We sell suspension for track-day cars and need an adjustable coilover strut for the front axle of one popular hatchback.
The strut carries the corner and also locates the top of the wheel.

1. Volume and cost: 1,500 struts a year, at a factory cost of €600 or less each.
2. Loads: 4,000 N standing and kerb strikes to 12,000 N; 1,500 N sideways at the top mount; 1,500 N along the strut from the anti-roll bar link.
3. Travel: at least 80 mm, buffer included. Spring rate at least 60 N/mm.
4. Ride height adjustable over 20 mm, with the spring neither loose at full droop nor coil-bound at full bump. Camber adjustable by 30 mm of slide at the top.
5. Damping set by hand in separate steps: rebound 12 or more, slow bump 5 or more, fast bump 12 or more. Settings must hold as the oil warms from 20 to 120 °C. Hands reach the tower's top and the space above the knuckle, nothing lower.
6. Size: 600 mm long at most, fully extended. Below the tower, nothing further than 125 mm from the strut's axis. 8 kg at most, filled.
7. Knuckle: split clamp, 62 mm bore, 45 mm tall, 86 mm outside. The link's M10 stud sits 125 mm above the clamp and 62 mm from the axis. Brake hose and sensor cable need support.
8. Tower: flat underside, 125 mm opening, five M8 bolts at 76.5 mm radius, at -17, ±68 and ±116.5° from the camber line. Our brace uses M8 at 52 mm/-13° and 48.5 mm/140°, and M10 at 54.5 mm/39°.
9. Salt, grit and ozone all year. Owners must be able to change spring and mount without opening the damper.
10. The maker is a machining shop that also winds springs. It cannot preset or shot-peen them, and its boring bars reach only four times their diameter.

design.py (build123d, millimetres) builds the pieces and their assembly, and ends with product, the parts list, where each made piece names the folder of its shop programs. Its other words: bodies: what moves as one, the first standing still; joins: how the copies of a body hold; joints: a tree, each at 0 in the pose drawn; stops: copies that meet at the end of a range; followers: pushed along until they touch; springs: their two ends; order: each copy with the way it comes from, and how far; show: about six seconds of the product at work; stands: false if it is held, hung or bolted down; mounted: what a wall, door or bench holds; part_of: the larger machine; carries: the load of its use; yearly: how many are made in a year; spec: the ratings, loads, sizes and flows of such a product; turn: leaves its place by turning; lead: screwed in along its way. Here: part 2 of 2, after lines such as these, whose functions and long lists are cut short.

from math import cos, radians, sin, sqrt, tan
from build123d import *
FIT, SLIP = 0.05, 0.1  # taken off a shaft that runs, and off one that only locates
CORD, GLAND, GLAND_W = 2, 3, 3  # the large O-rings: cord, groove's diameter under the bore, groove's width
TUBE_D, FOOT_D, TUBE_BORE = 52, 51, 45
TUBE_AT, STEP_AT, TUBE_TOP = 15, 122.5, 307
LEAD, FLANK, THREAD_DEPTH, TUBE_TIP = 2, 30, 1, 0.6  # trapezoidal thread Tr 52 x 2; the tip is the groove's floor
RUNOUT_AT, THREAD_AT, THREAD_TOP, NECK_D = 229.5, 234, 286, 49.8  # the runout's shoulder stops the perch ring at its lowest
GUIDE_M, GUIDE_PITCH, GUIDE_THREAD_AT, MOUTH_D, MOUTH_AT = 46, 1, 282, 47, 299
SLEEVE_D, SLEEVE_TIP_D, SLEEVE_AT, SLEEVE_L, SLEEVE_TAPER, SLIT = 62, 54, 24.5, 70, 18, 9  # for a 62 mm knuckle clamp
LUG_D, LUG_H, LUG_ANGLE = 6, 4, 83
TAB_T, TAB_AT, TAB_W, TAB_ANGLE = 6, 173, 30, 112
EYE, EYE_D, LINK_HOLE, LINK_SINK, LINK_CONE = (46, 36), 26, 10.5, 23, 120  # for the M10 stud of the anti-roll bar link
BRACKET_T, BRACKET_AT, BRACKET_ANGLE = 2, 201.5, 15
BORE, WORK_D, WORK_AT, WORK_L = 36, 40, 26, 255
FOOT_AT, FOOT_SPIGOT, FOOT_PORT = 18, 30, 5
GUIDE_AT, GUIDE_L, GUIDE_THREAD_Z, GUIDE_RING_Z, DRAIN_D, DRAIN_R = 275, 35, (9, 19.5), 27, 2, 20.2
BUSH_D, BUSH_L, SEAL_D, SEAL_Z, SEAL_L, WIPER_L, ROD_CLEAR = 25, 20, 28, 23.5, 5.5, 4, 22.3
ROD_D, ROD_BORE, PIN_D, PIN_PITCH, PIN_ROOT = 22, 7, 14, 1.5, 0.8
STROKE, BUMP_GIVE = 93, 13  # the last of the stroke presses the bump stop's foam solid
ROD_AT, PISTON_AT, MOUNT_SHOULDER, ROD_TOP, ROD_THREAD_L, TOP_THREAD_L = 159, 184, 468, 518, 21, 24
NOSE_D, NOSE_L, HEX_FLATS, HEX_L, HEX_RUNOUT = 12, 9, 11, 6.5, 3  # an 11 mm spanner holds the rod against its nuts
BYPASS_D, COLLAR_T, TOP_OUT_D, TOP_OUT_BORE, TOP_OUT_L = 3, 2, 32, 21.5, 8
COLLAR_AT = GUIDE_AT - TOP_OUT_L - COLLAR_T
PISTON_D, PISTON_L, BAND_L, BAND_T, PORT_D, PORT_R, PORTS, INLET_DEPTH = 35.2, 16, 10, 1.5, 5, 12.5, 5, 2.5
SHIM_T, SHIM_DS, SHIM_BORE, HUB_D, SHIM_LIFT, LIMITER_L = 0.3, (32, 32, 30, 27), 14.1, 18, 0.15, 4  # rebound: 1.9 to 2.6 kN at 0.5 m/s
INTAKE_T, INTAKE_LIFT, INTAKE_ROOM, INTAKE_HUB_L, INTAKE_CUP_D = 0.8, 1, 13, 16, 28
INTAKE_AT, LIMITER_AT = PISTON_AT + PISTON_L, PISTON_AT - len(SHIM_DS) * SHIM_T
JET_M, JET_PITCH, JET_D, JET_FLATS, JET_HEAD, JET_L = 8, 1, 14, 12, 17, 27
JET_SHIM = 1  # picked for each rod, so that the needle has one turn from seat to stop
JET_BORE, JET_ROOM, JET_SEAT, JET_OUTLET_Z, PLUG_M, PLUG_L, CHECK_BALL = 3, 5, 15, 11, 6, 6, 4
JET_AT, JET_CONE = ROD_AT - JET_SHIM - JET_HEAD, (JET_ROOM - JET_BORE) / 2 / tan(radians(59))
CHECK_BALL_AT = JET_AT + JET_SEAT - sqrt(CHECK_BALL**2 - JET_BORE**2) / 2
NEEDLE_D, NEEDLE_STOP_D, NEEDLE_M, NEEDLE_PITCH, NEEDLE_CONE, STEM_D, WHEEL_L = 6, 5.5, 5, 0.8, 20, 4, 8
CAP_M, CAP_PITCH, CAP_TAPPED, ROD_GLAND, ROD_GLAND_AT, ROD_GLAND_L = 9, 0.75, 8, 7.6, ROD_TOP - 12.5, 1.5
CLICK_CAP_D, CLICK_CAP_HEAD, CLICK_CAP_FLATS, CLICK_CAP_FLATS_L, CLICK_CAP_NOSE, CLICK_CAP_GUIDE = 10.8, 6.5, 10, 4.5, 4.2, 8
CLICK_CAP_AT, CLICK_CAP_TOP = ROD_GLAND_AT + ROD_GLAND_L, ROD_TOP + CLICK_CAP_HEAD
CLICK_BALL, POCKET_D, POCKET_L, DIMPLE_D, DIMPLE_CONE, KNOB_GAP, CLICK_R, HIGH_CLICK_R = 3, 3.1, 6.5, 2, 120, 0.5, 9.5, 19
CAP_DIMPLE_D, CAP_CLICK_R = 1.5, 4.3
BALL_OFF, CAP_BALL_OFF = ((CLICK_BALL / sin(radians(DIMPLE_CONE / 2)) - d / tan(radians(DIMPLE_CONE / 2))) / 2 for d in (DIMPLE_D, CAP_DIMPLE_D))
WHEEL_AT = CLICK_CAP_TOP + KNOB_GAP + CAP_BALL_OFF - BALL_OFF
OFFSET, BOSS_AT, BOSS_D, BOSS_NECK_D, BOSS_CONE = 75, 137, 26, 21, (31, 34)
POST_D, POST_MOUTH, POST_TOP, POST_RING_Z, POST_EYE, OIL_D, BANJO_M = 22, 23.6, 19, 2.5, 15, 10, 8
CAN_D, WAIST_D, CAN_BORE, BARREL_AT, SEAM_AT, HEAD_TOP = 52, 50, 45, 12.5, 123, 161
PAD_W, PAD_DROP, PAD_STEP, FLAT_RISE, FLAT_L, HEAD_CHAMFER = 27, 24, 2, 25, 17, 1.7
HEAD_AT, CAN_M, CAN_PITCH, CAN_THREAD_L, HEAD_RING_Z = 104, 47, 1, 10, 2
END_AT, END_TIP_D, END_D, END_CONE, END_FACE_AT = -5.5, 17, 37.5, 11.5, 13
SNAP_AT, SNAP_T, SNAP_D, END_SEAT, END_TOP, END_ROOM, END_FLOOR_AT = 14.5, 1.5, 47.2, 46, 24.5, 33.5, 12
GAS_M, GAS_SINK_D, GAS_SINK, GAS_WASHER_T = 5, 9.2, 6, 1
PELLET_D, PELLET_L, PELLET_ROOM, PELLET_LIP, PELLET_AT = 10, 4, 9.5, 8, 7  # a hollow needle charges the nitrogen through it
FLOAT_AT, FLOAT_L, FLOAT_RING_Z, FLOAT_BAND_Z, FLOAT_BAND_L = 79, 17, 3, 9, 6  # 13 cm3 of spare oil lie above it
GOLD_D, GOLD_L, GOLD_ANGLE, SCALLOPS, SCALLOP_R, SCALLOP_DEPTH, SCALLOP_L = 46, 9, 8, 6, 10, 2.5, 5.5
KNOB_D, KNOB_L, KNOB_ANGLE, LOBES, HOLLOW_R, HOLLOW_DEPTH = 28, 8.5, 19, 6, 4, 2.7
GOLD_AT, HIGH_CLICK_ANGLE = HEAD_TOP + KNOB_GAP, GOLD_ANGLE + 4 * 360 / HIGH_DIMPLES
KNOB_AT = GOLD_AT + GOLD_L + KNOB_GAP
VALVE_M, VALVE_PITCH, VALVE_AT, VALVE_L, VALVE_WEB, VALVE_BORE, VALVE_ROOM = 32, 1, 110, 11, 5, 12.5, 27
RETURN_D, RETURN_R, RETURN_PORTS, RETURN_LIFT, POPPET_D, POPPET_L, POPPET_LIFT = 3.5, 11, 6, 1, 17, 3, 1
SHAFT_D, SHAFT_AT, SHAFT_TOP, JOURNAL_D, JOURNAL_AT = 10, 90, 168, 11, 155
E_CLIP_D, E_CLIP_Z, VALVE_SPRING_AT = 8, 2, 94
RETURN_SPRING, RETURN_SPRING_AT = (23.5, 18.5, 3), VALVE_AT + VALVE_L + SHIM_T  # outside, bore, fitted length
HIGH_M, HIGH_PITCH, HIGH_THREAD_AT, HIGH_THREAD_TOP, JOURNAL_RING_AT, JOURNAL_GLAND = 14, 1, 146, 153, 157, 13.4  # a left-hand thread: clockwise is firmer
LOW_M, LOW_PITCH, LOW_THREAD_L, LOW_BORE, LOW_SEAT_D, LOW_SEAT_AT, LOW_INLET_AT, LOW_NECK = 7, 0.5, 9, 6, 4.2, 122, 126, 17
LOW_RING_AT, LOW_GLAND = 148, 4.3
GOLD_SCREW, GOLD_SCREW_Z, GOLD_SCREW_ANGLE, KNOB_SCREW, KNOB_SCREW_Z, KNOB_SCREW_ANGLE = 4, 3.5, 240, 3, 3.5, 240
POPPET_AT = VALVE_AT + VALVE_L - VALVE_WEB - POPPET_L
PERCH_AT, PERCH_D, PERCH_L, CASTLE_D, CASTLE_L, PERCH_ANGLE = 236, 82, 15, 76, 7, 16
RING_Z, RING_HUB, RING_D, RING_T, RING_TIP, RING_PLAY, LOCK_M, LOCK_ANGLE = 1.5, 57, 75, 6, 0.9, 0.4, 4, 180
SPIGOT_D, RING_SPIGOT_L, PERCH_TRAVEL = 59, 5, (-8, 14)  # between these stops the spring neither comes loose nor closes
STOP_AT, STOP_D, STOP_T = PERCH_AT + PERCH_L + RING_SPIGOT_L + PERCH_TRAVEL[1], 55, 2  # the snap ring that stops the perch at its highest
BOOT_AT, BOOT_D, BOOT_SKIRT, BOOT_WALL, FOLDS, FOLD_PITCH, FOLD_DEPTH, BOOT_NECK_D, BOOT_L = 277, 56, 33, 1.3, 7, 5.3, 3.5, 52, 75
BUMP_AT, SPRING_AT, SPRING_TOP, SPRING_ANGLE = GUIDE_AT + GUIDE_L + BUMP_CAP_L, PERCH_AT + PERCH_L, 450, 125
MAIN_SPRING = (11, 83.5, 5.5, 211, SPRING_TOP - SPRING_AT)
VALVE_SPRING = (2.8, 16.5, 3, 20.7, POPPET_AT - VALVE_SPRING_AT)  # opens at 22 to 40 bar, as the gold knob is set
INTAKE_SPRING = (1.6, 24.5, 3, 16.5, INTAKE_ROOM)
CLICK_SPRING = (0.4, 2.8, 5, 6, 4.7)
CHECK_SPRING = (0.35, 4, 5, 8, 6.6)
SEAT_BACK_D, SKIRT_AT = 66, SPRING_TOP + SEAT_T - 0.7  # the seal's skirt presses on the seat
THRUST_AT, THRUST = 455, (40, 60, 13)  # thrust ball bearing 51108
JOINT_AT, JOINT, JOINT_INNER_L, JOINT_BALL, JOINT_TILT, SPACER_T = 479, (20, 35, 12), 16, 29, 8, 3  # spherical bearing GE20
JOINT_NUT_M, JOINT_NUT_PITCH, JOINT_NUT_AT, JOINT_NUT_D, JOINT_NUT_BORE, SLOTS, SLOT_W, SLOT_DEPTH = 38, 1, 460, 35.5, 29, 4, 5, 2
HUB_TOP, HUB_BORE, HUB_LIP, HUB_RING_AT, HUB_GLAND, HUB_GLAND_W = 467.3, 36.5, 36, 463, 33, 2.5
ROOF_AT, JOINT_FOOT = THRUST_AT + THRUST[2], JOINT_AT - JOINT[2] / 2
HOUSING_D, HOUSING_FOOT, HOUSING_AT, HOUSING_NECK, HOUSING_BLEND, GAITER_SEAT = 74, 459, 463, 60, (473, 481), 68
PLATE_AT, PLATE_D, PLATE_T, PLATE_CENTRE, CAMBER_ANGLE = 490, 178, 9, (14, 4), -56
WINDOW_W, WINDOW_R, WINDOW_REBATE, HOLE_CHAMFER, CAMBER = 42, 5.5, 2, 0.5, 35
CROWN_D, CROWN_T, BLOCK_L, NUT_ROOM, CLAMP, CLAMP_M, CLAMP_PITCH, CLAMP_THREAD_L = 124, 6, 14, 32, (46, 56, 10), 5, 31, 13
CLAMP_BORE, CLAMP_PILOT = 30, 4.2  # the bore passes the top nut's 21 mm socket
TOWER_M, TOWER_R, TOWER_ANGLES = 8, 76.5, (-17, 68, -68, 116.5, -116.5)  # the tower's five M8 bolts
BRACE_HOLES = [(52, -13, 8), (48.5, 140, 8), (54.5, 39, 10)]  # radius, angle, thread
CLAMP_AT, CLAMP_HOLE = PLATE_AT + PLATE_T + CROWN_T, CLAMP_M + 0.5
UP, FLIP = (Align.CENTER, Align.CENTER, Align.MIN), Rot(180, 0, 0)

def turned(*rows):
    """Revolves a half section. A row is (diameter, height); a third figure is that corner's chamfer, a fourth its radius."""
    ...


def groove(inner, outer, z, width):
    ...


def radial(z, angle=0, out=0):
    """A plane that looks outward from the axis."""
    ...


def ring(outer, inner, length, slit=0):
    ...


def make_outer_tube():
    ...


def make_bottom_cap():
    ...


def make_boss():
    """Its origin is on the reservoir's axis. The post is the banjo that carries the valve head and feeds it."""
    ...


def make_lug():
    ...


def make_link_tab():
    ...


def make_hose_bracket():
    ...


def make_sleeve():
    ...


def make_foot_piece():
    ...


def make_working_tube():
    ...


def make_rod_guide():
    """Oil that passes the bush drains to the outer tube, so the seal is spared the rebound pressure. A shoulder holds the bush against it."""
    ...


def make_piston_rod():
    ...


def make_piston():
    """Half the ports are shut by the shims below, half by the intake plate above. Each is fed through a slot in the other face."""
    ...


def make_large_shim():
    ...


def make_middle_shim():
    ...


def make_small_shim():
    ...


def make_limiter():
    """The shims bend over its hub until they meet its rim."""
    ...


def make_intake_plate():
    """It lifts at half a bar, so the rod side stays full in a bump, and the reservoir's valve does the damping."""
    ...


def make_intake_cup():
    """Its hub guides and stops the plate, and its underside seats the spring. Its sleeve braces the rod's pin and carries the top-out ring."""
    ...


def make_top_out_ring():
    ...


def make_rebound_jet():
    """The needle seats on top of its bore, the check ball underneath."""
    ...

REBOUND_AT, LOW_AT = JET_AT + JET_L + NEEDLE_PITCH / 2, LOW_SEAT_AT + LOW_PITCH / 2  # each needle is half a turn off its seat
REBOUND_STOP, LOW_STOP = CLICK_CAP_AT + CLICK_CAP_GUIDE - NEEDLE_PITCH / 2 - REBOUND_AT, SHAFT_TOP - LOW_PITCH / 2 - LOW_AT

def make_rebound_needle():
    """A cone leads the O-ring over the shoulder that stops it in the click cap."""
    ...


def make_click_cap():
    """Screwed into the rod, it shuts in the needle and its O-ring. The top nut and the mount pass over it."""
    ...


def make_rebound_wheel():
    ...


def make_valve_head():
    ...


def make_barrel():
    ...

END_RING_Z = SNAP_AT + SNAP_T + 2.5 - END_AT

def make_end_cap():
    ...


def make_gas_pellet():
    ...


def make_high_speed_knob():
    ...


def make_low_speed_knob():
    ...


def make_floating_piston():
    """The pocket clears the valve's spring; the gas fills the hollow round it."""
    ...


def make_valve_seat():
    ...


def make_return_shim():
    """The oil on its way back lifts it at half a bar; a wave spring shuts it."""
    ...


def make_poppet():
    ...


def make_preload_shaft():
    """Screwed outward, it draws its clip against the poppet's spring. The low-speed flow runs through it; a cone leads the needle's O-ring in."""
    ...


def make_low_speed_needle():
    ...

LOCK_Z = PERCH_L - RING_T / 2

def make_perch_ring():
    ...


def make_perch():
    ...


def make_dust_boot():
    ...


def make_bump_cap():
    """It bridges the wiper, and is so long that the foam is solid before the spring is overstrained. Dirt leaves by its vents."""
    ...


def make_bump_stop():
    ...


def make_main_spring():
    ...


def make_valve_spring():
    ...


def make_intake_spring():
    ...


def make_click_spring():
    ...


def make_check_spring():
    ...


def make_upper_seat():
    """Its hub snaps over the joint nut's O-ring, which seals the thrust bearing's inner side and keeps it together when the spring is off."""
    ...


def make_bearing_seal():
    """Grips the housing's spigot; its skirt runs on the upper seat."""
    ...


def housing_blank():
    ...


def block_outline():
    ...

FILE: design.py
def make_bearing_housing():
    face = PLATE_AT - HOUSING_FOOT
    with BuildPart() as housing:
        add(housing_blank())
        with BuildSketch(Plane.XY.offset(face)):  # leaves the block that slides in the window
            Circle(HOUSING_D / 2)
            add(block_outline(), mode=Mode.SUBTRACT)
        extrude(amount=BLOCK_L, mode=Mode.SUBTRACT)
        with Locations((0, 0, face + BLOCK_L)), GridLocations(CLAMP_PITCH, CLAMP_PITCH, 2, 2):
            Hole(CLAMP_M / 2, CLAMP_THREAD_L)
            Hole(CLAMP_PILOT / 2, CLAMP_THREAD_L + 3)
    return housing.part


def make_joint_nut():
    """Clamps the spherical bearing's ring against the housing's shoulder."""
    thread, top = ROOF_AT - JOINT_NUT_AT, JOINT_FOOT - JOINT_NUT_AT
    with BuildPart() as piece:
        turned((JOINT_NUT_BORE, 0), (JOINT_NUT_D, 0), (JOINT_NUT_D, thread), (JOINT_NUT_M, thread, 0.6), (JOINT_NUT_M, top, 0.6), (JOINT_NUT_BORE, top))
        groove(HUB_GLAND, JOINT_NUT_D, HUB_RING_AT - JOINT_NUT_AT, HUB_GLAND_W)
        with PolarLocations(JOINT_NUT_D / 2, SLOTS):  # for a peg spanner
            Box(10, SLOT_W, SLOT_DEPTH, align=UP, mode=Mode.SUBTRACT)
    return piece.part


def make_spacer():
    with BuildPart() as spacer:
        turned((PIN_D, 0), (24, 0), (24, SPACER_T), (JOINT[0] - FIT, SPACER_T), (JOINT[0] - FIT, SPACER_T + 7.5), (PIN_D, SPACER_T + 7.5))
    return spacer.part


PLATE_HOLES = [(TOWER_R, angle, TOWER_M) for angle in TOWER_ANGLES] + BRACE_HOLES


def window_outline(wider=0):
    with BuildSketch() as window, Locations((CAMBER / 2 - PLATE_CENTRE[0], -PLATE_CENTRE[1])):
        RectangleRounded(WINDOW_W + CAMBER + 2 * wider, WINDOW_W + 2 * wider, WINDOW_R + wider)
    return window.sketch


def plate_blank():
    with BuildPart() as plate:
        turned((0, 0), (PLATE_D, 0, 1), (PLATE_D, PLATE_T, 0.5), (CROWN_D, PLATE_T), (CROWN_D, PLATE_T + CROWN_T, 1), (0, PLATE_T + CROWN_T))
    return plate.part


def make_top_plate():
    with BuildPart() as plate:
        add(plate_blank())
        extrude(window_outline(), PLATE_T + CROWN_T, mode=Mode.SUBTRACT)
        extrude(window_outline(WINDOW_REBATE).moved(Pos(0, 0, PLATE_T)), CROWN_T, mode=Mode.SUBTRACT)
        for radius, angle, thread in PLATE_HOLES:
            with PolarLocations(radius, 1, angle), Locations(FLIP):
                CounterSinkHole(thread / 2, thread / 2 + HOLE_CHAMFER, counter_sink_angle=90)
    return plate.part


def make_camber_clamp():
    with BuildPart() as clamp:
        with BuildSketch():
            RectangleRounded(*CLAMP[:2], 6)
        extrude(amount=CLAMP[2])
        Hole(CLAMP_BORE / 2)
        with GridLocations(CLAMP_PITCH, CLAMP_PITCH, 2, 2):
            Hole(CLAMP_HOLE / 2)
    return clamp.part


# Bought parts


def socket_screw(d, length, head_d, head_l, key):
    """With no head, a set screw."""
    with BuildPart() as screw:
        head = [(head_d, 0, 0), (head_d, head_l, head_l / 10)] if head_l else []
        turned((0, -length), (d, -length, d / 10), (d, 0, 0), *head, (0, head_l))
        with BuildSketch(Plane.XY.offset(head_l)):
            RegularPolygon(key / 2, 6, major_radius=False)
        extrude(amount=-d / 2, mode=Mode.SUBTRACT)
    return screw.part


def nut(d, flats, length, collar=0):
    with BuildPart() as piece:
        with BuildSketch():
            RegularPolygon(flats / 2, 6, major_radius=False)
        extrude(amount=length)
        if collar:
            Cylinder(flats / 2 - 1, length + collar, align=UP)
        Hole(d / 2)
    return piece.part


def o_ring(bore, cord):
    return Torus((bore + cord) / 2, cord / 2)


def joint_rings():
    bore, outer, length = JOINT
    ball = Sphere(JOINT_BALL / 2)
    return (ball & Cylinder(outer, JOINT_INNER_L)) - Cylinder(bore / 2, outer), Cylinder(outer / 2, length) - Sphere(JOINT_BALL / 2 + 0.02)



CENTRE = Vector(*PLATE_CENTRE).rotate(Axis.Z, CAMBER_ANGLE)
STRUT = Plane(origin=(0, 0, PLATE_D / 2 - CENTRE.X), x_dir=(0, 0, 1), z_dir=(1, 0, 0)).location


def at(z, angle=0, out=0):
    return STRUT * Rot(0, 0, angle) * Pos(out, 0, z)


def can(z, angle=0, out=0):
    return at(0, 0, OFFSET) * Rot(0, 0, angle) * Pos(out, 0, z)


def outward(place):
    """The same place, with z pointing away from the axis and x along it."""
    return place * radial(0).location


# The click balls' centres, with z toward the dimples
CLICKS = [at(CLICK_CAP_TOP + CAP_BALL_OFF, 0, CAP_CLICK_R) * FLIP, can(GOLD_AT - BALL_OFF, HIGH_CLICK_ANGLE, HIGH_CLICK_R), can(KNOB_AT - BALL_OFF, KNOB_ANGLE, CLICK_R)]
CLICK_FLOOR = BALL_OFF - KNOB_GAP - POCKET_L

if __name__ == "__main__":
    large_shim, spacer, lock_nut = make_large_shim(), make_spacer(), nut(PIN_D, 21, 12.8, 4.2)
    inner_ring, outer_ring = joint_rings()
    click_spring, knob_screw, large_ring = make_click_spring(), socket_screw(KNOB_SCREW, 10, 0, 0, 1.5), o_ring(CAN_BORE - GLAND, CORD)
    stack = [at(PISTON_AT - (k + 1) * SHIM_T) for k in range(len(SHIM_DS))]
    assembly = Compound(children=[
        at(TUBE_AT) * make_outer_tube(),  # Outer tube-1
        at(0) * make_bottom_cap(),  # Bottom cap-1
        outward(can(BOSS_AT)) * make_boss(),  # Boss-1
        outward(at(SLEEVE_AT + SLEEVE_L + LUG_D / 2, LUG_ANGLE, FOOT_D / 2)) * make_lug(),  # Lug-1

        outward(at(TAB_AT, TAB_ANGLE, TUBE_D / 2)) * Rot(90, 0, 0) * Pos(0, 0, -TAB_T / 2) * make_link_tab(),  # Link tab-1
        at(BRACKET_AT, BRACKET_ANGLE) * make_hose_bracket(),  # Hose bracket-1
        at(SLEEVE_AT) * make_sleeve(),  # Sleeve-1
        at(FOOT_AT) * make_foot_piece(),  # Foot piece-1
        at(WORK_AT) * make_working_tube(),  # Working tube-1
        at(GUIDE_AT) * make_rod_guide(),  # Rod guide-1
        at(GUIDE_AT) * ring(BUSH_D + 0.05, ROD_D, BUSH_L),  # Guide bush-1
        at(GUIDE_AT + SEAL_Z + 0.5) * ring(SEAL_D + 0.4, ROD_D - 0.7, SEAL_L - 0.5),  # Rod seal-1
        at(GUIDE_AT + GUIDE_L - WIPER_L) * ring(SEAL_D + 0.4, ROD_D - 0.7, WIPER_L),  # Wiper-1
        at(GUIDE_AT + GUIDE_RING_Z + GLAND_W / 2) * o_ring(MOUTH_D - GLAND, CORD),  # Guide O-ring-1
        at(ROD_AT) * make_piston_rod(),  # Piston rod-1
        at(PISTON_AT) * make_piston(),  # Piston-1
        at(PISTON_AT + (PISTON_L - BAND_L) / 2 + 0.1) * ring(BORE - FIT, BORE - 2 * BAND_T, BAND_L - 0.2, 1),  # Piston band-1
        at(INTAKE_AT) * make_intake_cup(),  # Intake cup-1
        at(INTAKE_AT) * make_intake_plate(),  # Intake plate-1
        at(INTAKE_AT + INTAKE_T) * make_intake_spring(),  # Intake spring-1
        *[place * large_shim for place in stack[:-2]],  # Large shim
        stack[-2] * make_middle_shim(),  # Middle shim-1
        stack[-1] * make_small_shim(),  # Small shim-1
        at(LIMITER_AT) * FLIP * make_limiter(),  # Limiter-1
        at(LIMITER_AT - LIMITER_L) * FLIP * lock_nut,  # Piston nut-1
        at(COLLAR_AT) * ring(TOP_OUT_D, ROD_D, COLLAR_T),  # Rod collar-1
        at(GUIDE_AT - TOP_OUT_L) * make_top_out_ring(),  # Top-out ring-1
        at(ROD_AT - JET_SHIM) * ring(JET_D, JET_M + SLIP, JET_SHIM),  # Jet shim-1
        at(JET_AT) * make_rebound_jet(),  # Rebound jet-1
        at(CHECK_BALL_AT) * Sphere(CHECK_BALL / 2),  # Check ball-1
        at(JET_AT + PLUG_L) * make_check_spring(),  # Check spring-1
        at(JET_AT) * FLIP * socket_screw(PLUG_M, PLUG_L, 10.5, 3.3, 4),  # Jet screw-1
        at(REBOUND_AT) * make_rebound_needle(),  # Rebound needle-1
        at(ROD_GLAND_AT + ROD_GLAND_L / 2) * o_ring(NEEDLE_D, 1),  # Rebound O-ring-1
        at(CLICK_CAP_AT) * make_click_cap(),  # Click cap-1
        at(WHEEL_AT) * make_rebound_wheel(),  # Rebound wheel-1
        *[place * Sphere(CLICK_BALL / 2) for place in CLICKS],  # Click ball
        *[place * Pos(0, 0, CLICK_FLOOR) * click_spring for place in CLICKS],  # Click spring
        outward(at(WHEEL_AT + KNOB_SCREW_Z, KNOB_SCREW_ANGLE, (STEM_D - FIT) / 2 + 10)) * knob_screw,  # Knob screw-1
        outward(can(KNOB_AT + KNOB_SCREW_Z, KNOB_ANGLE + KNOB_SCREW_ANGLE, (STEM_D - FIT) / 2 + 10)) * knob_screw,  # Knob screw-2
        can(HEAD_AT) * make_valve_head(),  # Valve head-1
        outward(can(BOSS_AT, 0, POST_RING_Z + GLAND_W / 2 - PAD_DROP)) * o_ring(POST_D - GLAND, CORD),  # Boss O-ring-1
        outward(can(BOSS_AT, 0, FLAT_RISE)) * ring(14, BANJO_M + 0.2, 1),  # Sealing washer-1
        outward(can(BOSS_AT, 0, FLAT_RISE + 1)) * socket_screw(BANJO_M, 16, 13, 8, 6),  # Banjo screw-1
        can(JOURNAL_RING_AT + 1) * o_ring(JOURNAL_D - 0.2, 1.5),  # Shaft O-ring-1
        can(SHAFT_AT) * make_preload_shaft(),  # Preload shaft-1
        can(LOW_AT) * make_low_speed_needle(),  # Low-speed needle-1
        can(LOW_RING_AT + 0.75) * o_ring(LOW_GLAND, 1),  # Needle O-ring-1
        can(GOLD_AT, GOLD_ANGLE) * make_high_speed_knob(),  # High-speed knob-1
        outward(can(GOLD_AT + GOLD_SCREW_Z, GOLD_ANGLE + GOLD_SCREW_ANGLE, (JOURNAL_D - FIT) / 2 + 16)) * socket_screw(GOLD_SCREW, 16, 0, 0, 2),  # Shaft screw-1
        can(KNOB_AT, KNOB_ANGLE) * make_low_speed_knob(),  # Low-speed knob-1
        can(VALVE_AT + VALVE_L) * make_return_shim(),  # Return shim-1
        can(RETURN_SPRING_AT) * ring(*RETURN_SPRING),  # Return spring-1
        can(VALVE_AT) * make_valve_seat(),  # Valve seat-1
        can(POPPET_AT) * make_poppet(),  # Poppet-1
        can(VALVE_SPRING_AT) * make_valve_spring(),  # Valve spring-1
        can(VALVE_SPRING_AT - 1) * ring(16, SHAFT_D + SLIP, 1),  # Valve washer-1
        can(SHAFT_AT + E_CLIP_Z) * ring(16, E_CLIP_D, 1, 7),  # Valve clip-1
        can(BARREL_AT) * make_barrel(),  # Barrel-1
        can(FLOAT_AT) * make_floating_piston(),  # Floating piston-1
        can(FLOAT_AT + FLOAT_BAND_Z + 0.1) * ring(CAN_BORE - FIT, CAN_BORE - 2 * BAND_T, FLOAT_BAND_L - 0.2, 1),  # Float band-1
        *[can(z + GLAND_W / 2) * large_ring for z in (HEAD_AT + HEAD_RING_Z, FLOAT_AT + FLOAT_RING_Z)],  # Barrel O-ring
        can(END_AT + END_RING_Z + GLAND_W / 2) * o_ring(END_SEAT - GLAND, CORD),  # Cap O-ring-1
        can(END_AT) * make_end_cap(),  # End cap-1
        can(SNAP_AT) * ring(SNAP_D, SNAP_D - 4.6, SNAP_T, 10),  # Snap ring-1
        can(PELLET_AT) * make_gas_pellet(),  # Gas pellet-1
        can(END_AT + GAS_SINK) * FLIP * ring(9, GAS_M + 0.2, GAS_WASHER_T),  # Gas washer-1
        can(END_AT + GAS_SINK - GAS_WASHER_T) * FLIP * socket_screw(GAS_M, 6, 8.5, 5, 4),  # Gas screw-1
        at(PERCH_AT + RING_Z, PERCH_ANGLE) * make_perch_ring(),  # Perch ring-1
        at(PERCH_AT, PERCH_ANGLE) * make_perch(),  # Perch-1
        outward(at(PERCH_AT + LOCK_Z, PERCH_ANGLE + LOCK_ANGLE, TUBE_D / 2 + 12)) * socket_screw(LOCK_M, 12, 0, 0, 2),  # Lock screw-1
        at(STOP_AT) * ring(STOP_D, NECK_D, STOP_T, 10),  # Stop ring-1
        at(GUIDE_AT + GUIDE_L) * make_bump_cap(),  # Bump cap-1
        at(BUMP_AT) * make_bump_stop(),  # Bump stop-1
        at(BOOT_AT) * make_dust_boot(),  # Dust boot-1
        at(SPRING_AT, SPRING_ANGLE) * make_main_spring(),  # Main spring-1
        at(SPRING_TOP) * make_upper_seat(),  # Upper seat-1
        at(THRUST_AT) * ring(THRUST[1] - 0.2, THRUST[0], 9),  # Thrust race-1
        at(THRUST_AT + 9) * ring(THRUST[1], THRUST[0] + 2, THRUST[2] - 9),  # Thrust washer-1
        at(SKIRT_AT) * make_bearing_seal(),  # Bearing seal-1
        at(HOUSING_FOOT, CAMBER_ANGLE) * make_bearing_housing(),  # Bearing housing-1
        at(JOINT_AT) * inner_ring,  # Joint ball-1
        at(JOINT_AT) * outer_ring,  # Joint ring-1
        at(JOINT_NUT_AT) * make_joint_nut(),  # Joint nut-1
        at(HUB_RING_AT + HUB_GLAND_W / 2) * o_ring(HUB_GLAND, CORD),  # Hub O-ring-1
        at(MOUNT_SHOULDER) * spacer,  # Spacer-1
        at(JOINT_AT + JOINT_INNER_L / 2 + SPACER_T) * FLIP * spacer,  # Spacer-2
        at(JOINT_AT + JOINT_INNER_L / 2 + SPACER_T) * lock_nut,  # Top nut-1
        at(PLATE_AT, CAMBER_ANGLE) * Pos(*PLATE_CENTRE) * make_top_plate(),  # Top plate-1
        at(CLAMP_AT, CAMBER_ANGLE) * make_camber_clamp(),  # Camber clamp-1
        *[at(CLAMP_AT + CLAMP[2], CAMBER_ANGLE) * place * socket_screw(CLAMP_M, 20, 8.5, 5, 4) for place in GridLocations(CLAMP_PITCH, CLAMP_PITCH, 2, 2)],  # Clamp screw
    ])


def point(place):
    return [round(v, 3) for v in place.position]


def way(place):
    return [round(v, 5) for v in place.z_axis.direction]


def made(name, material, finish):
    return {name: {"folder": name.lower().replace(" ", "_").replace("-", "_"), "material": material, "finish": finish}}


def bought(name, what, material=None, finish=None):
    return {name: {"bought": what} | ({"material": material, "finish": finish} if material else {})}


def threaded(piece, *threads):
    """Each thread: male or not, diameter, pitch, and the heights on the piece between which it runs."""
    (name, row), = piece.items()
    return {name: row | {"threads": [{"male": male, "d": d, "pitch": pitch, "from": [0, 0, a], "to": [0, 0, b]} for male, d, pitch, a, b in threads]}}


def springy(piece):
    return {name: row | {"flexible": True} for name, row in piece.items()}


def joint(name, kind, on, place, limits, **more):
    return {"name": name, "type": kind, "on": on, "moves": name, "at": point(place), "axis": way(place), **({"range": limits} if limits else {}), **more}


def spring(copy, base, top, place, length):
    return {"copy": copy, "from": [base, point(place)], "to": [top, point(place * Pos(0, 0, length))]}


def put(side, travel, *copies):
    return [{"put": [copy], "from": side, "travel": travel} for copy in copies]


def group(name, first, *steps):
    return [{"group": name, "steps": [{"put": [first]}, *(step for some in steps for step in some)]}]


def side(angle):
    return way(outward(at(0, angle)))


STAINLESS, FREE_STAINLESS, ALLOY, HARD_ALLOY, BRASS, SPRING = "stainless steel 304", "stainless steel 303", "aluminium 6061-T6", "aluminium 7075-T6", "brass C360", "spring steel"
PURPLE, GOLD, BLACK = "#7b1f7e anodised aluminium", "#e2b060 anodised aluminium", "#1c2028 anodised aluminium"
ABOVE, BELOW, HALF_TURN = [1, 0, 0], [-1, 0, 0], [-180, 180]
# Each adjuster, the body that holds its click ball, and the piece with its dimples
KNOBS = [("rebound", "rebound", "Click cap-1"), ("high speed", "body", "High-speed knob-1"), ("low speed", "high speed", "Low-speed knob-1")]
SHIMS = ["Large shim-1", "Large shim-2", "Middle shim-1", "Small shim-1"]
CLAMP_SCREWS = [f"Clamp screw-{k}" for k in range(1, 5)]

product = {
    "name": "Three-way adjustable coilover strut",
    "yearly": 1500,
    "part_of": "car's front suspension",
    "stands": False,
    "mounted": ["Sleeve-1"],
    "pieces": {
        **threaded(made("Outer tube", STAINLESS, "polished stainless steel"), (False, GUIDE_M, GUIDE_PITCH, GUIDE_THREAD_AT - TUBE_AT, MOUTH_AT - TUBE_AT)),
        **made("Bottom cap", STAINLESS, "polished stainless steel"),
        **made("Boss", STAINLESS, "polished stainless steel"),
        **made("Lug", STAINLESS, "stainless steel"),
        **made("Link tab", STAINLESS, "stainless steel"),
        **made("Hose bracket", STAINLESS, "stainless steel"),
        **made("Sleeve", ALLOY, GOLD),
        **made("Foot piece", "free-cutting steel 11SMnPb30", "steel"),
        **made("Working tube", "structural steel S355", "steel"),
        **threaded(made("Rod guide", HARD_ALLOY, "anodised aluminium"), (True, GUIDE_M, GUIDE_PITCH, *GUIDE_THREAD_Z)),
        **threaded(made("Piston rod", "alloy steel 42CrMo4", "chrome"), (False, JET_M, JET_PITCH, 0, 12), (True, PIN_D, PIN_PITCH, 0, ROD_THREAD_L),
                   (True, PIN_D, PIN_PITCH, ROD_TOP - ROD_AT - NOSE_L - TOP_THREAD_L, ROD_TOP - ROD_AT - NOSE_L),
                   (False, CAP_M, CAP_PITCH, ROD_TOP - ROD_AT - CAP_TAPPED, ROD_TOP - ROD_AT)),
        **made("Piston", HARD_ALLOY, "aluminium"),
        **made("Large shim", SPRING, "steel"),
        **made("Middle shim", SPRING, "steel"),
        **made("Small shim", SPRING, "steel"),
        **made("Limiter", "free-cutting steel 11SMnPb30", "steel"),
        **made("Intake plate", SPRING, "steel"),
        **made("Intake cup", "free-cutting steel 11SMnPb30", "steel"),
        **made("Intake spring", SPRING, "steel"),
        **made("Top-out ring", "TPU", "black plastic"),
        **threaded(made("Rebound jet", BRASS, "brass"), (True, JET_M, JET_PITCH, JET_HEAD + 2, JET_L)),
        **made("Check spring", SPRING, "steel"),
        # Of a steel that grows with heat as the rod does
        **threaded(made("Rebound needle", "alloy steel 42CrMo4", "zinc steel"), (True, NEEDLE_M, NEEDLE_PITCH, REBOUND_STOP + 1.5, WHEEL_AT - 0.5 - REBOUND_AT)),

        **threaded(made("Click cap", BRASS, "brass"), (True, CAP_M, CAP_PITCH, CLICK_CAP_NOSE, ROD_TOP - 1.5 - CLICK_CAP_AT),
                   (False, NEEDLE_M, NEEDLE_PITCH, CLICK_CAP_GUIDE, CLICK_CAP_TOP - CLICK_CAP_AT)),
        **made("Rebound wheel", ALLOY, PURPLE),
        **made("Click spring", "stainless spring steel 301", "stainless steel"),

        **threaded(made("Valve head", ALLOY, BLACK), (True, CAN_M, CAN_PITCH, 10, 17), (False, VALVE_M, VALVE_PITCH, 0, 15), (False, HIGH_M, HIGH_PITCH, 44, 49.8)),
        **threaded(made("Preload shaft", BRASS, "brass"), (True, HIGH_M, HIGH_PITCH, HIGH_THREAD_AT - SHAFT_AT, HIGH_THREAD_TOP - SHAFT_AT),
                   (False, LOW_M, LOW_PITCH, SHAFT_TOP - SHAFT_AT - LOW_THREAD_L - 1, SHAFT_TOP - SHAFT_AT)),
        **threaded(made("Low-speed needle", FREE_STAINLESS, "stainless steel"), (True, LOW_M, LOW_PITCH, SHAFT_TOP - LOW_THREAD_L + 1 - LOW_AT, SHAFT_TOP - LOW_PITCH / 2 - LOW_AT)),
        **made("High-speed knob", ALLOY, GOLD),
        **made("Low-speed knob", ALLOY, PURPLE),
        **made("Return shim", SPRING, "steel"),
        **threaded(made("Valve seat", BRASS, "brass"), (True, VALVE_M, VALVE_PITCH, 0, VALVE_L - 2)),
        **made("Poppet", FREE_STAINLESS, "stainless steel"),
        **made("Valve spring", SPRING, "steel"),
        **threaded(made("Barrel", ALLOY, BLACK), (False, CAN_M, CAN_PITCH, SEAM_AT - BARREL_AT - CAN_THREAD_L + 1, SEAM_AT - BARREL_AT)),
        **made("Floating piston", ALLOY, "aluminium"),
        **made("End cap", ALLOY, "aluminium"),
        **made("Gas pellet", "rubber NBR", "black rubber"),
        **made("Perch ring", ALLOY, "aluminium"),
        **made("Perch", "PA6-GF30", "#9c55a8 plastic"),
        **made("Bump cap", "acetal (POM)", "black plastic"),
        **made("Bump stop", "foam", "#e8b878 foam"),  # microcellular polyurethane
        **made("Dust boot", "TPE", "black plastic"),
        **made("Main spring", SPRING, "#fdd017 paint"),  # chrome-silicon wire of 2100 MPa, with ground ends, preset and shot-peened
        **made("Upper seat", HARD_ALLOY, PURPLE),
        **made("Bearing seal", "rubber CR", "black rubber"),  # bears ozone and the bearing's grease
        **threaded(made("Bearing housing", HARD_ALLOY, "#9b9ca3 anodised aluminium"), (False, JOINT_NUT_M, JOINT_NUT_PITCH, ROOF_AT - HOUSING_FOOT, JOINT_FOOT - HOUSING_FOOT)),
        **threaded(made("Joint nut", FREE_STAINLESS, "stainless steel"), (True, JOINT_NUT_M, JOINT_NUT_PITCH, ROOF_AT - JOINT_NUT_AT, JOINT_FOOT - JOINT_NUT_AT)),
        **made("Spacer", "alloy steel 42CrMo4", "zinc steel"),
        **made("Top plate", HARD_ALLOY, PURPLE),
        **made("Camber clamp", HARD_ALLOY, PURPLE),
        **bought("Guide bush", "steel-backed PTFE-lined (DU) bush ISO 3547 22 x 25 x 20", "steel DC01", "steel"),
        **bought("Rod seal", "NBR U-cup rod seal 22 x 28 x 5", "rubber NBR", "black rubber"),
        **bought("Wiper", "steel-cased NBR rod wiper 22 x 28 x 4", "rubber NBR", "black rubber"),
        **springy(bought("Piston band", "split guide ring of bronze-filled PTFE 36 x 33 x 9.8", "PTFE", "brown plastic")),
        **springy(bought("Float band", "split PTFE guide ring 45 x 42 x 5.8", "PTFE", "brown plastic")),
        **bought("Return spring", "crest-to-crest wave spring 23.5 x 18.5, free length 5, 1.5 N/mm", SPRING, "steel"),
        **springy(bought("Snap ring", "snap ring for a 46 mm bore, 47.2 x 42.6 x 1.5", "stainless spring steel 301", "stainless steel")),
        **springy(bought("Stop ring", "snap ring for a 52 mm shaft, 55 x 49.8 x 2", "stainless spring steel 301", "stainless steel")),
        **bought("Rod collar", "support washer DIN 988 22 x 32 x 2", "steel C45", "steel"),
        **bought("Jet shim", "shim washer DIN 988 8 x 14 x 1", "steel C45", "steel"),
        **bought("Valve washer", "shim washer DIN 988 10 x 16 x 1", "steel C45", "steel"),  # its thickness is picked to set each poppet's opening pressure
        **springy(bought("Valve clip", "DIN6799 8")),
        **bought("Banjo screw", "ISO4762 M8x16", "stainless steel 316", "stainless steel"),  # A4-80; its thread-locker keeps it from galling in the boss
        **bought("Sealing washer", "aluminium sealing washer DIN 7603 8 x 14 x 1", "aluminium 1050-H14", "aluminium"),
        **bought("Gas washer", "aluminium sealing washer DIN 7603 5 x 9 x 1", "aluminium 1050-H14", "aluminium"),
        **threaded(bought("Lock screw", "set screw M4 x 12 with a brass pad", FREE_STAINLESS, "stainless steel"), (True, LOCK_M, 0.7, 0, -12)),
        **bought("Thrust race", "thrust ball bearing 51108, 40 x 60 x 13", "bearing steel 100Cr6", "steel"),
        **bought("Thrust washer", "thrust ball bearing 51108, 40 x 60 x 13", "bearing steel 100Cr6", "steel"),
        **bought("Joint ball", "spherical plain bearing GE20 UK, 20 x 35 x 16", "bearing steel 100Cr6", "steel"),
        **bought("Joint ring", "spherical plain bearing GE20 UK, 20 x 35 x 16", "bearing steel 100Cr6", "steel"),
        **{name: {"bought": what} for name, what in {
            "Guide O-ring": "ORING 44x2", "Barrel O-ring": "ORING 42x2", "Cap O-ring": "ORING 43x2", "Boss O-ring": "ORING 19x2", "Shaft O-ring": "ORING 10.8x1.5",
            "Rebound O-ring": "ORING 6x1", "Hub O-ring": "ORING 33x2", "Needle O-ring": "ORING 4.3x1", "Check ball": "BALL 4", "Click ball": "BALL 3",
            "Piston nut": "ISO10511 M14x1.5", "Top nut": "ISO10511 M14x1.5",
            "Jet screw": "ISO7380 M6x6"}.items()},
        **{name: {"bought": what, "finish": "zinc steel"} for name, what in {
            "Clamp screw": "ISO4762 M5x20", "Gas screw": "ISO4762 M5x6",
            "Shaft screw": "ISO4026 M4x16", "Knob screw": "ISO4026 M3x10"}.items()},
    },
    "bodies": {
        "body": ["Outer tube-1"],
        "height": ["Perch ring-1", "Perch-1", "Lock screw-1"],
        "rod": ["Piston rod-1", "Piston-1", "Piston band-1", *SHIMS, "Limiter-1", "Piston nut-1", "Intake cup-1", "Intake spring-1",
                "Rod collar-1", "Top-out ring-1", "Jet shim-1", "Rebound jet-1", "Check spring-1", "Jet screw-1", "Rebound O-ring-1", "Click cap-1",
                "Spacer-1", "Spacer-2", "Joint ball-1", "Top nut-1"],  # the shims' rims bend open in rebound
        "intake": ["Intake plate-1"],
        "bypass check": ["Check ball-1"],
        "rebound": ["Rebound needle-1", "Rebound wheel-1", "Knob screw-1", "Click spring-1"],
        "high speed": ["Preload shaft-1", "High-speed knob-1", "Shaft screw-1", "Valve washer-1", "Valve clip-1", "Valve spring-1", "Click spring-3"],
        "low speed": ["Low-speed needle-1", "Needle O-ring-1", "Low-speed knob-1", "Knob screw-2"],
        **{f"{name} click": [f"Click ball-{k}"] for k, (name, _, _) in enumerate(KNOBS, 1)},
        "poppet": ["Poppet-1"],
        "return valve": ["Return shim-1"],
        "float": ["Floating piston-1", "Float band-1", "Barrel O-ring-2"],
        "mount": ["Bearing housing-1", "Joint ring-1", "Joint nut-1", "Hub O-ring-1", "Thrust washer-1", "Bearing seal-1", "Camber clamp-1", *CLAMP_SCREWS],
        "steering": ["Upper seat-1", "Thrust race-1"],
        "camber": ["Top plate-1"],
    },
    "joins": [  # the threads of guide, jet, click cap, joint nut, valve seat, barrel, banjo screw and knob screws also get thread-locker
        *([name, "Outer tube-1", "weld"] for name in ("Bottom cap-1", "Boss-1", "Lug-1", "Link tab-1", "Hose bracket-1")),  # TIG
        ["Sleeve-1", "Outer tube-1", "press"], ["Guide bush-1", "Rod guide-1", "press"], ["Wiper-1", "Rod guide-1", "press"],
        ["Perch-1", "Perch ring-1", "overmould"], ["Dust boot-1", "Bump stop-1", "snap"],
        ["Dust boot-1", "Outer tube-1", "snap"], ["Valve clip-1", "Preload shaft-1", "snap"], ["Top-out ring-1", "Piston rod-1", "press"],
        ["Piston band-1", "Piston-1", "snap"], ["Float band-1", "Floating piston-1", "snap"], ["Gas pellet-1", "End cap-1", "press"],
        ["Snap ring-1", "Barrel-1", "snap"], ["Stop ring-1", "Outer tube-1", "snap"], ["Bearing seal-1", "Bearing housing-1", "press"],
    ],
    "joints": [
        joint("rod", "slide", "body", at(GUIDE_AT), [-STROKE, 0]),
        # The shoulder under the tube's thread ends it below, the stop ring above
        joint("height", "screw", "body", at(PERCH_AT), [mm * 360 / LEAD for mm in PERCH_TRAVEL], pitch=LEAD, holds_by=["Lock screw-1", "Outer tube-1"]),
        joint("intake", "slide", "rod", at(INTAKE_AT), [0, INTAKE_LIFT], holds_by="load"),
        joint("bypass check", "slide", "rod", at(CHECK_BALL_AT), [round(JET_AT + JET_OUTLET_Z - CHECK_BALL_AT, 1), 0], holds_by="load"),
        joint("rebound", "screw", "rod", at(WHEEL_AT), HALF_TURN, pitch=NEEDLE_PITCH, holds_by=["Click ball-1", "Click cap-1"]),
        joint("high speed", "screw", "body", can(GOLD_AT), HALF_TURN, pitch=-HIGH_PITCH, holds_by=["Click ball-2", "High-speed knob-1"]),
        joint("low speed", "screw", "high speed", can(KNOB_AT), HALF_TURN, pitch=LOW_PITCH, holds_by=["Click ball-3", "Low-speed knob-1"]),
        # Each ball is a detent: it holds its knob in a dimple, and rides out of it when the knob is turned
        *(joint(f"{name} click", "slide", on, place, [-1, 0.6]) for (name, on, _), place in zip(KNOBS, CLICKS)),
        joint("poppet", "slide", "body", can(POPPET_AT), [-POPPET_LIFT, 0], holds_by="load"),
        joint("return valve", "slide", "body", can(VALVE_AT + VALVE_L), [0, RETURN_LIFT], holds_by="load"),
        joint("float", "slide", "body", can(FLOAT_AT), [END_TOP - FLOAT_AT, HEAD_AT - FLOAT_AT - FLOAT_L], holds_by="load"),
        joint("mount", "ball", "rod", at(JOINT_AT), {"tilt": [-JOINT_TILT, JOINT_TILT], "lean": [-JOINT_TILT, JOINT_TILT], "turn": HALF_TURN}),
        joint("steering", "hinge", "mount", at(THRUST_AT), None),
        # The clamp screws are slackened for this move
        joint("camber", "slide", "mount", outward(at(PLATE_AT, CAMBER_ANGLE)), [-CAMBER, 0], holds_by=["Camber clamp-1", "Top plate-1"]),
    ],
    # The bump stop is met before the rod's range ends: it gives, and the boot's bellows fold with it
    "stops": [{"joint": name, "at": end, "between": pair} for name, end, *pair in [
        ("rod", 0, "Top-out ring-1", "Rod guide-1"), ("rod", BUMP_GIVE - STROKE, "Upper seat-1", "Bump stop-1"),
        ("height", PERCH_TRAVEL[0] * 360 / LEAD, "Perch ring-1", "Outer tube-1"), ("height", PERCH_TRAVEL[1] * 360 / LEAD, "Perch ring-1", "Stop ring-1"),
        ("intake", 0, "Intake plate-1", "Piston-1"), ("intake", INTAKE_LIFT, "Intake plate-1", "Intake cup-1"),
        ("return valve", 0, "Return shim-1", "Valve seat-1"), ("return valve", RETURN_LIFT, "Return shim-1", "Valve head-1"),
        ("rebound", -180, "Rebound needle-1", "Rebound jet-1"), ("rebound", 180, "Rebound needle-1", "Click cap-1"),
        ("high speed", -180, "Preload shaft-1", "Valve head-1"), ("high speed", 180, "High-speed knob-1", "Valve head-1"),
        ("low speed", -180, "Low-speed needle-1", "Preload shaft-1"), ("low speed", 180, "Low-speed needle-1", "High-speed knob-1"),
        ("poppet", 0, "Poppet-1", "Valve seat-1"), ("bypass check", 0, "Check ball-1", "Rebound jet-1"),
        ("camber", 0, "Top plate-1", "Bearing housing-1"), ("camber", -CAMBER, "Top plate-1", "Bearing housing-1")]],
    "followers": [{"joint": f"{name} click", "between": [f"Click ball-{k}", knob], "toward": 1} for k, (name, _, knob) in enumerate(KNOBS, 1)],
    "springs": [
        spring("Main spring-1", "height", "steering", at(SPRING_AT), MAIN_SPRING[-1]),
        spring("Valve spring-1", "high speed", "poppet", can(VALVE_SPRING_AT), VALVE_SPRING[-1]),
        spring("Intake spring-1", "intake", "rod", at(INTAKE_AT + INTAKE_T), INTAKE_SPRING[-1]),
        spring("Return spring-1", "return valve", "body", can(RETURN_SPRING_AT), RETURN_SPRING[-1]),
        spring("Check spring-1", "rod", "bypass check", at(JET_AT + PLUG_L), CHECK_SPRING[-1]),
        *(spring(f"Click spring-{k}", on, f"{name} click", place * Pos(0, 0, CLICK_FLOOR), CLICK_SPRING[-1]) for k, ((name, on, _), place) in enumerate(zip(KNOBS, CLICKS), 1)),
    ],
    "order": [
        {"put": ["Outer tube-1"]}, *put(BELOW, 20, "Bottom cap-1"), *put(side(0), 20, "Boss-1"), *put(side(TAB_ANGLE), 20, "Link tab-1"),
        *put(side(BRACKET_ANGLE), 20, "Hose bracket-1"), *put(side(LUG_ANGLE), 20, "Lug-1"), *put(BELOW, 100, "Sleeve-1"),
        *put(ABOVE, 300, "Foot piece-1", "Working tube-1"),
        *group("guide", "Rod guide-1", put(BELOW, 35, "Rod seal-1", "Guide bush-1"), put(ABOVE, 15, "Wiper-1", "Guide O-ring-1")),
        *group("piston", "Piston-1", put(BELOW, 20, "Piston band-1")),
        *group("jet", "Rebound jet-1", put(BELOW, 25, "Check ball-1", "Check spring-1", "Jet screw-1")),
        *group("adjuster", "Rebound needle-1", put(ABOVE, 30, "Rebound O-ring-1", "Click cap-1")),
        *group("rod", "Piston rod-1", put(ABOVE, 270, "Rod collar-1", "Top-out ring-1", "@guide"), put(BELOW, 110, "Intake cup-1"),
               put(BELOW, 60, "Intake spring-1", "Intake plate-1", "@piston", *SHIMS, "Limiter-1", "Piston nut-1", "Jet shim-1", "@jet"), put(ABOVE, 380, "@adjuster")),
        *put(ABOVE, 200, "@rod"),
        *group("head", "Valve head-1", put(ABOVE, 10, "Shaft O-ring-1"), put(BELOW, 10, "Barrel O-ring-1")),
        *put(side(0), 60, "Boss O-ring-1", "@head", "Sealing washer-1", "Banjo screw-1"),
        *put(BELOW, 80, "Preload shaft-1", "Return spring-1", "Return shim-1", "Valve seat-1", "Poppet-1", "Valve spring-1", "Valve washer-1"),
        *put(side(0), 15, "Valve clip-1"),
        *group("needle", "Low-speed needle-1", put(BELOW, 35, "Needle O-ring-1")),
        *put(ABOVE, 55, "@needle"), *put(ABOVE, 30, "Click spring-2", "Click ball-2", "High-speed knob-1", "Click spring-3", "Click ball-3", "Low-speed knob-1"),
        *put(side(GOLD_ANGLE + GOLD_SCREW_ANGLE), 20, "Shaft screw-1"), *put(side(KNOB_ANGLE + KNOB_SCREW_ANGLE), 15, "Knob screw-2"),
        *group("float", "Floating piston-1", put(BELOW, 20, "Float band-1", "Barrel O-ring-2")),
        *group("cap", "End cap-1", put(ABOVE, 20, "Cap O-ring-1", "Gas pellet-1")),
        # Oil is vacuum-filled through the open barrel, and the float pushed to its depth while the slack banjo screw bleeds.
        # Before the gas screw goes in, a needle through the pellet charges it to 8 bar; oil and gas aren't drawn
        *put(BELOW, 100, "Barrel-1", "@float", "@cap", "Snap ring-1", "Gas washer-1", "Gas screw-1"),
        *group("perch", "Perch ring-1", put(BELOW, 25, "Perch-1")),  # moulded round the ring
        {"put": ["@perch"], "from": ABOVE, "travel": 300, "lead": LEAD, "at": point(at(PERCH_AT))}, *put(side(PERCH_ANGLE + LOCK_ANGLE), 20, "Lock screw-1"),
        *put(ABOVE, 300, "Stop ring-1"),
        *group("boot", "Bump stop-1", put(BELOW, 50, "Dust boot-1")),
        *put(ABOVE, 290, "Bump cap-1", "@boot", "Main spring-1"),
        *group("mount", "Bearing housing-1", [{"put": ["Joint ring-1", "Joint ball-1"], "from": BELOW, "travel": 35}],
               put(BELOW, 30, "Joint nut-1", "Hub O-ring-1", "Bearing seal-1"), [{"put": ["Thrust race-1", "Thrust washer-1"], "from": BELOW, "travel": 30}],
               put(BELOW, 30, "Upper seat-1"), put(ABOVE, 30, "Top plate-1", "Camber clamp-1", *CLAMP_SCREWS)),
        *group("wheel", "Rebound wheel-1", put(BELOW, 10, "Click spring-1", "Click ball-1")),
        *put(ABOVE, 100, "Spacer-1", "@mount", "Spacer-2", "Top nut-1", "@wheel"),
        *put(side(KNOB_SCREW_ANGLE), 15, "Knob screw-1"),
    ],
    "show": [
        {"move": {"rod": BUMP_GIVE - STROKE, "float": (BUMP_GIVE - STROKE) * (ROD_D / CAN_BORE) ** 2, "intake": INTAKE_LIFT, "poppet": -POPPET_LIFT}, "seconds": 1.2},
        {"move": {"rod": 0, "float": 0, "intake": 0, "poppet": 0, "return valve": RETURN_LIFT, "bypass check": -1}, "seconds": 1.5},
        {"move": {"return valve": 0, "bypass check": 0, "high speed": 120, "low speed": -120, "rebound": 90}, "seconds": 1},
        {"move": {"camber": -20}, "seconds": 1},
        {"move": {"camber": 0, "high speed": 0, "low speed": 0, "rebound": 0}, "seconds": 1.3},
    ],
    "carries": [{"on": ["Top plate-1"], "newtons": 4000, "way": BELOW}],
    "spec": {
        "size": [550, 180, None], "grams": 6000, "mates": [["Top plate-1", "M8"]],
        "loads": [{"in": "Barrel-1", "bar": 25}, {"in": "Outer tube-1", "bar": 60}, {"in": "Working tube-1", "bar": 120},
                  {"on": "Top plate-1", "newtons": 1500, "way": side(90), "at": point(at(PLATE_AT))},
                  {"on": "Link tab-1", "newtons": 1500, "way": BELOW, "at": point(at(TAB_AT + EYE[0], TAB_ANGLE, TUBE_D / 2 + EYE[1]))}],
    },
}
